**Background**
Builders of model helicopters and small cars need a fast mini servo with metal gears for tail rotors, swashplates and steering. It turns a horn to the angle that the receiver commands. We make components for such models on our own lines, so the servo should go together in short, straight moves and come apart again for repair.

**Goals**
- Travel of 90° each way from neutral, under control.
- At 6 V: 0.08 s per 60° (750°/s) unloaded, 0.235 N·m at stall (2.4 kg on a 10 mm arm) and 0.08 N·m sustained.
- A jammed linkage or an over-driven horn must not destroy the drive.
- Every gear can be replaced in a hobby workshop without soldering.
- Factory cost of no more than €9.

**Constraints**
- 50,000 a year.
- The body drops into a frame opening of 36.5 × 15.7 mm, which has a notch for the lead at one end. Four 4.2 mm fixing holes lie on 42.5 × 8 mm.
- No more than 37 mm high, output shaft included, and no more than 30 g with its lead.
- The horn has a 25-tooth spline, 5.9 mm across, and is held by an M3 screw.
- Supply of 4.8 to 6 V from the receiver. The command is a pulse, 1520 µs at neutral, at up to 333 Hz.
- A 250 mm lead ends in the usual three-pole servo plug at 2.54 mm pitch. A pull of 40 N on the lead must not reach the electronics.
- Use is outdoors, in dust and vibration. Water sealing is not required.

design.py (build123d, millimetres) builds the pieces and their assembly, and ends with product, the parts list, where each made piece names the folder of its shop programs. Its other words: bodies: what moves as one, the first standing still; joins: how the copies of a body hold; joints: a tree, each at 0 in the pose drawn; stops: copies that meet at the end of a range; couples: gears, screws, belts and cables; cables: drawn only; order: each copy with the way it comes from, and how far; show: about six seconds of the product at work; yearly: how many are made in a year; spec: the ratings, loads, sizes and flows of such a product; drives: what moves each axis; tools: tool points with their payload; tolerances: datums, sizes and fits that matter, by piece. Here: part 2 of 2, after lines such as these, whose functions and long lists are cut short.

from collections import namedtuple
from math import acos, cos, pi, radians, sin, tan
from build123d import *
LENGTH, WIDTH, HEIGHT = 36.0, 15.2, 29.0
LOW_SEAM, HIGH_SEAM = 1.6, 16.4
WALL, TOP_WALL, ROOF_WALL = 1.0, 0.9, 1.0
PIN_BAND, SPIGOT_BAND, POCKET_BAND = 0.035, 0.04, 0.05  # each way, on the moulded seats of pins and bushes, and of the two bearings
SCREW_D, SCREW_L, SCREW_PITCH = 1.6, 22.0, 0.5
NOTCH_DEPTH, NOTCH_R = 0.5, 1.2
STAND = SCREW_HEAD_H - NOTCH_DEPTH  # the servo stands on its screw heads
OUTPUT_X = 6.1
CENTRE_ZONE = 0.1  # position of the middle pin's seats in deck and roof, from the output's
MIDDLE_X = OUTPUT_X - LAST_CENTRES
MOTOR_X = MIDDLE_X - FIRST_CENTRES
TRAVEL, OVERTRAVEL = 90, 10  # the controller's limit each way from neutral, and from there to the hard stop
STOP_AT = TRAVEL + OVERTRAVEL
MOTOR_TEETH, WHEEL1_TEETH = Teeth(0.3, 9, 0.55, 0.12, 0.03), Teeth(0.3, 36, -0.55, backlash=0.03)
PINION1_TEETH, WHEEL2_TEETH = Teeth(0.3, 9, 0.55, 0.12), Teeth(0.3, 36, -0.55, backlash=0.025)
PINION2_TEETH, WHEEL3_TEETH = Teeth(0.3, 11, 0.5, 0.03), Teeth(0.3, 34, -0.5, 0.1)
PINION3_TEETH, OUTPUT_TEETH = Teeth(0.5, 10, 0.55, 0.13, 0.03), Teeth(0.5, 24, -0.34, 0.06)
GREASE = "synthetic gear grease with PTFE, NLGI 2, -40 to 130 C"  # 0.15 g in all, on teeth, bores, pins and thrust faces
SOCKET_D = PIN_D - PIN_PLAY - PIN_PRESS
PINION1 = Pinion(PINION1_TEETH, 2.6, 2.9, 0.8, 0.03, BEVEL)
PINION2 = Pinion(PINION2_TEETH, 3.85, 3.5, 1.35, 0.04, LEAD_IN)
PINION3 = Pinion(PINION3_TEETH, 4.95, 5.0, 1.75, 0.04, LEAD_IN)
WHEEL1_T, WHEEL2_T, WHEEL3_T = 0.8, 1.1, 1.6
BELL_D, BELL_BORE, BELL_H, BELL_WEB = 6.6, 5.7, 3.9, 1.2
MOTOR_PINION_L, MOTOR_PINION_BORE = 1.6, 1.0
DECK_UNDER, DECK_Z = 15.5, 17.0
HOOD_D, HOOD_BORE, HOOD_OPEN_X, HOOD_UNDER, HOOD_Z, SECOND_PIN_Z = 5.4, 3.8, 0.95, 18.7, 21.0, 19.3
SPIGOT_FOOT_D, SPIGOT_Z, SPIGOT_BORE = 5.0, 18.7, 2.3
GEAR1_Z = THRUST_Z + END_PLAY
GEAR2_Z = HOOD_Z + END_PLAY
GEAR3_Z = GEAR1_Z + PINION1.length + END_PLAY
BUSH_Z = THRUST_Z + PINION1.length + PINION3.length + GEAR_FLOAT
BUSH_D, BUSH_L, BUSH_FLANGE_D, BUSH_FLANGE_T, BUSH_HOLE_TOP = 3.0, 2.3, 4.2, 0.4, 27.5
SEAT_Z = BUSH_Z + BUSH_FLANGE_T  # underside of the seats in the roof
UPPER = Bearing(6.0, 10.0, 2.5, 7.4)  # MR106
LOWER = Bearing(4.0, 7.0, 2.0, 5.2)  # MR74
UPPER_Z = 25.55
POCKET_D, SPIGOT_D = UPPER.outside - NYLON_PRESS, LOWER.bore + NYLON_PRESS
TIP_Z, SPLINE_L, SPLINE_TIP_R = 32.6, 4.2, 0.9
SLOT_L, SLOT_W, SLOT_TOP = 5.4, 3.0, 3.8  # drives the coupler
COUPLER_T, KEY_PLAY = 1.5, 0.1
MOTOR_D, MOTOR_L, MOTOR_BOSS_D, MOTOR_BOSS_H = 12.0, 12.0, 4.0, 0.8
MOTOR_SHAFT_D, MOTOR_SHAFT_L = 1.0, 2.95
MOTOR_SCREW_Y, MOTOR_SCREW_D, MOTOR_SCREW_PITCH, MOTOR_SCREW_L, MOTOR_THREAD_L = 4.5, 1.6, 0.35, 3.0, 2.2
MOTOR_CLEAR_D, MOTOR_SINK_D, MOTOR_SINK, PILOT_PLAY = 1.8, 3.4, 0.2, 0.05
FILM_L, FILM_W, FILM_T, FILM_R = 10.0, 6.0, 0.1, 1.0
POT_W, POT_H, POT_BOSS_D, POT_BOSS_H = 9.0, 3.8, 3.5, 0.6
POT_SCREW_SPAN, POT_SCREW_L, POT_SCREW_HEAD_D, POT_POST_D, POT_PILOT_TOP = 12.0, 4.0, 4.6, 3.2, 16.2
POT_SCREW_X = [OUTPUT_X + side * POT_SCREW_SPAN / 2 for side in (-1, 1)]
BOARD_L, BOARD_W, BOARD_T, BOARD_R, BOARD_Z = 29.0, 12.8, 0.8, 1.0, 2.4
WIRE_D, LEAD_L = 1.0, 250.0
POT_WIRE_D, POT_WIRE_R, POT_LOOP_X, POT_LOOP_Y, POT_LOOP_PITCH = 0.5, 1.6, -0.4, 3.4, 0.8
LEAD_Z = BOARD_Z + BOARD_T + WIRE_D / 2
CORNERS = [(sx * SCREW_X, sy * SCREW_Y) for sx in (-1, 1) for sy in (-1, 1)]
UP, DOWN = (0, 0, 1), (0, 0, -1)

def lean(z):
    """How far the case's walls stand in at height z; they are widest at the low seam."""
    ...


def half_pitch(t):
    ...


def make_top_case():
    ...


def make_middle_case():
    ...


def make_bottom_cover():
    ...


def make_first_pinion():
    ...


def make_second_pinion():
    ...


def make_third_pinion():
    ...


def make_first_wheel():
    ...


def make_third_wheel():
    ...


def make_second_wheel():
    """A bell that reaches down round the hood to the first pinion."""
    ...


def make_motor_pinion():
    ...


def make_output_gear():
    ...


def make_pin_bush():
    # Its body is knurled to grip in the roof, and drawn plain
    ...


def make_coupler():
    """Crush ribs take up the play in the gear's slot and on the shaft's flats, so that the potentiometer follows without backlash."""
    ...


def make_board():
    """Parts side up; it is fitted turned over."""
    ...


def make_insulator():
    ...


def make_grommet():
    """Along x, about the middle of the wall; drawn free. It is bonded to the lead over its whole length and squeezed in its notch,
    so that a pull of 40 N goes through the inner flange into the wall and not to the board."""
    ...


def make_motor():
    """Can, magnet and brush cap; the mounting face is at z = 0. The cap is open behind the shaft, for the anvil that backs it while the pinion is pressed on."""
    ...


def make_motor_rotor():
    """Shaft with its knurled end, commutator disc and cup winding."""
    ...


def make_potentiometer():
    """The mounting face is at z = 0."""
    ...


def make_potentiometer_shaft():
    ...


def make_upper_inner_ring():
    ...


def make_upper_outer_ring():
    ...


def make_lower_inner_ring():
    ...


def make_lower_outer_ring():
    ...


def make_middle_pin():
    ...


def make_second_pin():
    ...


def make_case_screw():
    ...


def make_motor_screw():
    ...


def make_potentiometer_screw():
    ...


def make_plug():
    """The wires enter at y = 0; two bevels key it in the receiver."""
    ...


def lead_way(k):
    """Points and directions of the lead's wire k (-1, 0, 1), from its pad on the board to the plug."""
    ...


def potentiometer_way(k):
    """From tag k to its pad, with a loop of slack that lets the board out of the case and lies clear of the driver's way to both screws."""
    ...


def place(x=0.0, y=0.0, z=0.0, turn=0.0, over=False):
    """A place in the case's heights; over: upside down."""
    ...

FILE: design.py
if __name__ == "__main__":
    case_screw, motor_screw, pin_bush = make_case_screw(), make_motor_screw(), make_pin_bush()
    potentiometer_screw = make_potentiometer_screw()
    plug_x, plug_y, _ = lead_way(0)[-1][1]
    assembly = Compound(children=[
        place() * make_middle_case(),  # Middle case-1
        place() * make_top_case(),  # Top case-1
        place() * make_bottom_cover(),  # Bottom cover-1
        *[place(x, y, NOTCH_DEPTH, over=True) * case_screw for x, y in CORNERS],  # Case screw
        place(MOTOR_X, 0, DECK_UNDER) * make_motor(),  # Motor-1
        place(MOTOR_X, 0, DECK_UNDER) * make_motor_rotor(),  # Motor rotor-1
        place(MOTOR_X, 0, DECK_UNDER + MOTOR_SHAFT_L - MOTOR_PINION_L) * make_motor_pinion(),  # Motor pinion-1
        *[place(MOTOR_X, side * MOTOR_SCREW_Y, DECK_Z - MOTOR_SINK) * motor_screw for side in (-1, 1)],  # Motor screw
        place(MIDDLE_X, 0, DECK_UNDER) * make_middle_pin(),  # Middle pin-1
        place(MOTOR_X, 0, SECOND_PIN_Z) * make_second_pin(),  # Second pin-1
        *[place(x, 0, BUSH_Z) * pin_bush for x in (MIDDLE_X, MOTOR_X)],  # Pin bush
        place(MIDDLE_X, 0, GEAR1_Z, half_pitch(WHEEL1_TEETH)) * make_first_wheel(),  # First wheel-1
        place(MIDDLE_X, 0, GEAR1_Z) * make_first_pinion(),  # First pinion-1
        place(MOTOR_X, 0, GEAR2_Z + PINION2.seat_l - BELL_H) * make_second_wheel(),  # Second wheel-1
        place(MOTOR_X, 0, GEAR2_Z) * make_second_pinion(),  # Second pinion-1
        place(MIDDLE_X, 0, GEAR3_Z + PINION3.length - PINION3.seat_l + WHEEL3_T, half_pitch(WHEEL3_TEETH), over=True) * make_third_wheel(),  # Third wheel-1
        place(MIDDLE_X, 0, GEAR3_Z + PINION3.length, half_pitch(PINION3_TEETH), over=True) * make_third_pinion(),  # Third pinion-1
        place(OUTPUT_X, 0, SPIGOT_Z) * make_output_gear(),  # Output gear-1
        place(OUTPUT_X, 0, SPIGOT_Z + SLOT_TOP - COUPLER_T) * make_coupler(),  # Coupler-1
        place(OUTPUT_X, 0, UPPER_Z) * make_upper_inner_ring(),  # Upper inner ring-1
        place(OUTPUT_X, 0, UPPER_Z) * make_upper_outer_ring(),  # Upper outer ring-1
        place(OUTPUT_X, 0, SPIGOT_Z) * make_lower_inner_ring(),  # Lower inner ring-1
        place(OUTPUT_X, 0, SPIGOT_Z) * make_lower_outer_ring(),  # Lower outer ring-1
        place(OUTPUT_X, 0, DECK_UNDER) * make_potentiometer(),  # Potentiometer-1
        place(OUTPUT_X, 0, DECK_UNDER) * make_potentiometer_shaft(),  # Potentiometer shaft-1
        *[place(x, 0, DECK_UNDER - POT_H, over=True) * potentiometer_screw for x in POT_SCREW_X],  # Potentiometer screw
        place(MOTOR_X, 0, DECK_UNDER - MOTOR_L - FILM_T) * make_insulator(),  # Insulator-1
        place(0, 0, BOARD_Z + BOARD_T, over=True) * make_board(),  # Board-1
        place((LENGTH - WALL) / 2 - lean(LEAD_Z), 0, LEAD_Z) * make_grommet(),  # Grommet-1
        Location((plug_x, plug_y, 0)) * make_plug(),  # Plug-1
    ])

MOTOR = "coreless DC motor 12 x 12, 6 V, 4 ohm, 21000 rpm, 3.9 mN m stall, knurled steel shaft through the brush cap"
POT = "servo potentiometer 9 mm, 5 kohm, 270 degrees"
UPPER_NAME, LOWER_NAME = "ball bearing MR106 6x10x2.5", "ball bearing MR74 4x7x2"
SIZE_BORE = "push the finishing broach through the pressed gear, and gauge its bore"
SEAM_POINT = [0, (WIDTH - WALL) / 2, HIGH_SEAM]  # on the face where top and middle case meet
ON_SPIGOT, IN_POCKET = [OUTPUT_X + SPIGOT_D / 2, 0, SPIGOT_Z + LOWER.width / 2], [OUTPUT_X + POCKET_D / 2, 0, UPPER_Z + UPPER.width / 2]


def forming_thread(length):
    return [{"male": True, "d": SCREW_D, "pitch": -SCREW_PITCH, "from": [0, 0, 0], "to": [0, 0, -length]}]


def moulded_seat(at, d, band, **more):
    return {"at": at, "d": d, "size": [-band, band], **more}


def hinge(name, moves, x, z, **more):
    return {"name": name, "type": "hinge", "on": "case", "moves": moves, "at": [x, 0, STAND + z], "axis": UP, **more}


product = {
    "name": "Mini digital metal-gear servo",
    "yearly": 50000,
    "pieces": {
        "Top case": {"folder": "top_case", "material": "PA6-GF30", "finish": "#1e1e1e plastic"},
        "Middle case": {"folder": "middle_case", "material": "PA6-GF30", "finish": "#1e1e1e plastic"},
        "Bottom cover": {"folder": "bottom_cover", "material": "PA6-GF30", "finish": "#1e1e1e plastic"},
        "Motor pinion": {"folder": "motor_pinion", "material": "brass C360", "finish": "brass", "grease": GREASE},
        "First wheel": {"folder": "first_wheel", "material": "aluminium 7075-T6", "finish": "grey anodised aluminium", "grease": GREASE},
        "Second wheel": {"folder": "second_wheel", "material": "brass C360", "finish": "brass", "grease": GREASE},
        "Third wheel": {"folder": "third_wheel", "material": "aluminium 7075-T6", "finish": "grey anodised aluminium", "grease": GREASE},
        "First pinion": {"folder": "first_pinion", "material": "phosphor bronze", "finish": "bronze", "grease": GREASE},
        "Second pinion": {"folder": "second_pinion", "material": "phosphor bronze", "finish": "bronze", "grease": GREASE},
        "Third pinion": {"folder": "third_pinion", "material": "phosphor bronze", "finish": "bronze", "grease": GREASE},
        # Its pores are sealed with resin before it is plated
        "Output gear": {"folder": "output_gear", "material": "sintered steel", "finish": "nickel", "grease": GREASE},
        "Pin bush": {"folder": "pin_bush", "material": "brass C360", "finish": "brass"},
        "Coupler": {"folder": "coupler", "material": "acetal (POM)", "finish": "white plastic"},
        "Board": {"folder": "board", "material": "FR4", "finish": "green plastic"},
        "Insulator": {"folder": "insulator", "material": "PET", "finish": "white plastic"},
        "Grommet": {"folder": "grommet", "material": "rubber NBR", "finish": "black rubber"},
        "Motor": {"bought": MOTOR, "material": "steel", "finish": "steel", "grams": 6.2,
                  "threads": [{"male": False, "d": MOTOR_SCREW_D, "pitch": MOTOR_SCREW_PITCH, "from": [0, y, 0], "to": [0, y, -MOTOR_THREAD_L]} for y in (-MOTOR_SCREW_Y, MOTOR_SCREW_Y)]},
        "Motor rotor": {"bought": MOTOR, "material": "copper", "finish": "copper", "grams": 1.1},
        "Potentiometer": {"bought": POT, "material": "PBT", "finish": "#2a4a3a plastic", "grams": 0.7},
        "Potentiometer shaft": {"bought": POT, "material": "brass", "finish": "brass", "grams": 0.3},
        "Upper inner ring": {"bought": UPPER_NAME, "material": "bearing steel 100Cr6", "finish": "steel", "grams": 0.2},
        "Upper outer ring": {"bought": UPPER_NAME, "material": "bearing steel 100Cr6", "finish": "steel", "grams": 0.35},
        "Lower inner ring": {"bought": LOWER_NAME, "material": "bearing steel 100Cr6", "finish": "steel", "grams": 0.08},
        "Lower outer ring": {"bought": LOWER_NAME, "material": "bearing steel 100Cr6", "finish": "steel", "grams": 0.15},
        "Middle pin": {"bought": "hardened and ground shaft 1.5x11.8, f7", "material": "bearing steel 100Cr6", "finish": "steel", "grams": 0.16, "grease": GREASE},
        "Second pin": {"bought": "hardened and ground shaft 1.5x8, f7", "material": "bearing steel 100Cr6", "finish": "steel", "grams": 0.11, "grease": GREASE},
        "Case screw": {"bought": "thread-forming screw for plastics 1.6x22, small pan head, cross recess PH0", "material": "steel", "finish": "blackened steel", "grams": 0.3,
                       "threads": forming_thread(SCREW_L)},
        "Potentiometer screw": {"bought": "thread-forming screw for plastics 1.6x4, washer head, cross recess PH0", "material": "steel", "finish": "zinc steel", "grams": 0.13,
                                "threads": forming_thread(POT_SCREW_L)},
        "Motor screw": {"bought": "ISO7045 M1.6x3"},
        # The lead's three wires, 1.7 g more, are drawn among the cables and not weighed
        "Plug": {"bought": "servo lead 250 mm with JR plug, 3 poles at 2.54 mm, 3 A", "material": "PBT", "finish": "black plastic", "grams": 0.45},
    },
    "bodies": {
        "case": ["Middle case-1"],
        "output": ["Output gear-1", "Coupler-1", "Upper inner ring-1", "Lower outer ring-1", "Potentiometer shaft-1"],
        "third gear": ["Third wheel-1", "Third pinion-1"],
        "second gear": ["Second wheel-1", "Second pinion-1"],
        "first gear": ["First wheel-1", "First pinion-1"],
        "rotor": ["Motor rotor-1", "Motor pinion-1"],
    },
    "joins": [
        ["First pinion-1", "First wheel-1", "press"], ["Second pinion-1", "Second wheel-1", "press"], ["Third pinion-1", "Third wheel-1", "press"],
        ["Motor pinion-1", "Motor rotor-1", "press"],
        ["Middle pin-1", "Middle case-1", "press"], ["Second pin-1", "Middle case-1", "press"],
        ["Lower inner ring-1", "Middle case-1", "press"], ["Upper outer ring-1", "Top case-1", "press"],
        ["Pin bush-1", "Top case-1", "press"], ["Pin bush-2", "Top case-1", "press"],
        ["Insulator-1", "Motor-1", "glue"], ["Motor-1", "Board-1", "solder"],  # the film is self-adhesive
    ],
    "joints": [
        hinge("output", "output", OUTPUT_X, SEAT_Z, range=[-TRAVEL, TRAVEL]),
        hinge("third gear", "third gear", MIDDLE_X, GEAR3_Z + PINION3.length / 2),
        hinge("second gear", "second gear", MOTOR_X, GEAR2_Z + PINION2.length / 2),
        hinge("first gear", "first gear", MIDDLE_X, GEAR1_Z + PINION1.length / 2),
        hinge("rotor", "rotor", MOTOR_X, DECK_UNDER),
    ],
    "stops": [{"joint": "output", "at": at, "between": ["Output gear-1", "Top case-1"]} for at in (-STOP_AT, STOP_AT)],
    "couples": [
        {"follows": "third gear", "drive": "output", "ratio": -OUTPUT_TEETH.count / PINION3_TEETH.count, "between": ["Third pinion-1", "Output gear-1"]},
        {"follows": "second gear", "drive": "third gear", "ratio": -WHEEL3_TEETH.count / PINION2_TEETH.count, "between": ["Second pinion-1", "Third wheel-1"]},
        {"follows": "first gear", "drive": "second gear", "ratio": -WHEEL2_TEETH.count / PINION1_TEETH.count, "between": ["First pinion-1", "Second wheel-1"]},
        {"follows": "rotor", "drive": "first gear", "ratio": -WHEEL1_TEETH.count / MOTOR_TEETH.count, "between": ["Motor pinion-1", "First wheel-1"]},
    ],
    "drives": [{"joint": "output", "by": ["Motor-1", "Motor rotor-1"], "rated": 0.08, "peak": 0.235, "speed": 750, "brake": False}],
    "tools": [{"on": "Output gear-1", "at": [OUTPUT_X, 0, STAND + TIP_Z], "payload_kg": 2.4}],
    # Rails: VM, 4.8 to 6 V from the receiver on the red and brown wires, 1.45 A at stall and 2.8 A for a moment as it reverses; +3V3 from regulator U2, 10 mA.
    # Motor: bridge Q1 to Q4 (5 A) on VM; its two tabs are soldered straight into the board.
    # Potentiometer: across +3V3, wiper to the converter of controller U1, by three looped wires.
    # Command: 1520 us neutral pulse at up to 333 Hz, on the orange wire to U1.
    # U1 stores the neutral at the final test and limits every command to TRAVEL, short of the stops.
    # Stall: when the wiper stands still for 2 s under full drive (the winding is 30 K warmer), U1 holds the bridge to 30%
    # of its duty, at 39 kHz, until the command is reached; that gives about the rated torque and keeps the winding under 120 C.
    # There is no brake, fan or stop button; without supply the drive stops.
    "cables": [
        *[{"d": WIRE_D, "finish": colour, "through": lead_way(k)} for k, colour in ((-1, "#3a2418 plastic"), (0, "#c0281e plastic"), (1, "#e8821e plastic"))],
        *[{"d": POT_WIRE_D, "finish": colour, "through": potentiometer_way(k)} for k, colour in ((-1, "black plastic"), (0, "#e8c81e plastic"), (1, "#c0281e plastic"))],
    ],
    "order": [
        {"put": ["Middle case-1"]},
        {"group": "first gear", "steps": [{"put": ["First wheel-1"]}, {"put": ["First pinion-1"], "from": UP, "travel": 5, "then": SIZE_BORE}]},
        {"put": ["@first gear"], "from": [0, -1, 0], "travel": 16, "grease": "bore, teeth and both thrust faces"},
        {"put": ["Middle pin-1"], "from": UP, "travel": 8, "grease": "the pin's free length"},
        {"put": ["Second pin-1"], "from": UP, "travel": 10, "grease": "the pin's free length"},
        {"put": ["Lower inner ring-1", "Lower outer ring-1"], "from": UP, "travel": 10},
        # The pinion is pressed on until the flat ram meets the shaft's end, with an anvil behind the shaft; the film then closes the cap
        {"group": "motor", "steps": [{"put": ["Motor-1", "Motor rotor-1"]}, {"put": ["Motor pinion-1"], "from": UP, "travel": 5, "grease": "teeth"},
                                     {"put": ["Insulator-1"], "from": DOWN, "travel": 5}]},
        {"put": ["@motor"], "from": DOWN, "travel": 20},
        {"put": ["Motor screw-1", "Motor screw-2"], "from": UP, "travel": 15},
        {"put": ["Potentiometer-1", "Potentiometer shaft-1"], "from": DOWN, "travel": 24},
        {"put": ["Potentiometer screw-1", "Potentiometer screw-2"], "from": DOWN, "travel": 18},
        # Lead, grommet, board and potentiometer are bonded and soldered on the bench and go in as one harness; they are listed one by one
        {"put": ["Grommet-1"], "from": DOWN, "travel": 8},
        {"put": ["Board-1"], "from": DOWN, "travel": 8},
        {"put": ["Plug-1"], "from": UP, "travel": 10},
        {"group": "second gear", "steps": [{"put": ["Second wheel-1"]}, {"put": ["Second pinion-1"], "from": UP, "travel": 5, "then": SIZE_BORE}]},
        {"put": ["@second gear"], "from": UP, "travel": 12, "grease": "bore, teeth and both thrust faces"},
        {"group": "output", "steps": [{"put": ["Output gear-1"]}, {"put": ["Coupler-1"], "from": DOWN, "travel": 6}]},
        {"put": ["@output"], "from": UP, "travel": 12, "grease": "teeth, seat and journal"},
        {"group": "third gear", "steps": [{"put": ["Third wheel-1"]}, {"put": ["Third pinion-1"], "from": DOWN, "travel": 5, "then": SIZE_BORE}]},
        {"put": ["@third gear"], "from": UP, "travel": 15, "grease": "bore, teeth and both thrust faces"},
        {"group": "top", "steps": [{"put": ["Top case-1"]}, {"put": ["Pin bush-1", "Pin bush-2"], "from": DOWN, "travel": 14},
                                   {"put": ["Upper inner ring-1", "Upper outer ring-1"], "from": DOWN, "travel": 14}]},
        # The spline finds the bearing 7 mm before home, the tongues find the walls at 3.4, and only then the pins their bushes, at 2.2
        {"put": ["@top"], "from": UP, "travel": 20},
        {"put": ["Bottom cover-1"], "from": DOWN, "travel": 8},
        {"put": [f"Case screw-{n}" for n in range(1, 5)], "from": DOWN, "travel": 25},
    ],
    "show": [
        {"move": {"output": 85}, "seconds": 1.2}, {"move": {"output": -85}, "seconds": 2.0},
        {"move": {"output": 40}, "seconds": 1.2}, {"move": {"output": -40}, "seconds": 0.9}, {"move": {"output": 0}, "seconds": 0.7},
    ],
    "tolerances": {
        "Middle case": {"datums": [SEAM_POINT, ON_SPIGOT], "features": [
            moulded_seat(ON_SPIGOT, SPIGOT_D, SPIGOT_BAND), moulded_seat([MIDDLE_X, 0, HIGH_SEAM], SOCKET_D, PIN_BAND, position=CENTRE_ZONE),
            moulded_seat([MOTOR_X, 0, (SECOND_PIN_Z + HOOD_Z) / 2], SOCKET_D, PIN_BAND)]},
        "Top case": {"datums": [SEAM_POINT, IN_POCKET], "features": [
            moulded_seat(IN_POCKET, POCKET_D, POCKET_BAND), moulded_seat([MIDDLE_X, 0, SEAT_Z + BUSH_L / 2], BUSH_D, PIN_BAND, position=CENTRE_ZONE),
            moulded_seat([MOTOR_X, 0, SEAT_Z + BUSH_L / 2], BUSH_D, PIN_BAND)]},
        **{name: {"features": [{"at": [(p.seat_d + p.press) / 2, 0, p.seat_l / 2], "size": "h7"}]}
           for name, p in (("First pinion", PINION1), ("Second pinion", PINION2), ("Third pinion", PINION3))},
    },
    "spec": {"grams": 25, "size": [None, None, STAND + TIP_Z], "volts": 6, "watts": 8.7,
             "mates": [["Output gear-1", "M3"]],
             "loads": [{"joint": "output", "newton_metres": 0.33}],
             "work": [{"drive": "rotor", "by": "motor", "out": "output", "travel": 2 * TRAVEL, "newtons": 235, "rated": 3.9}]},
}
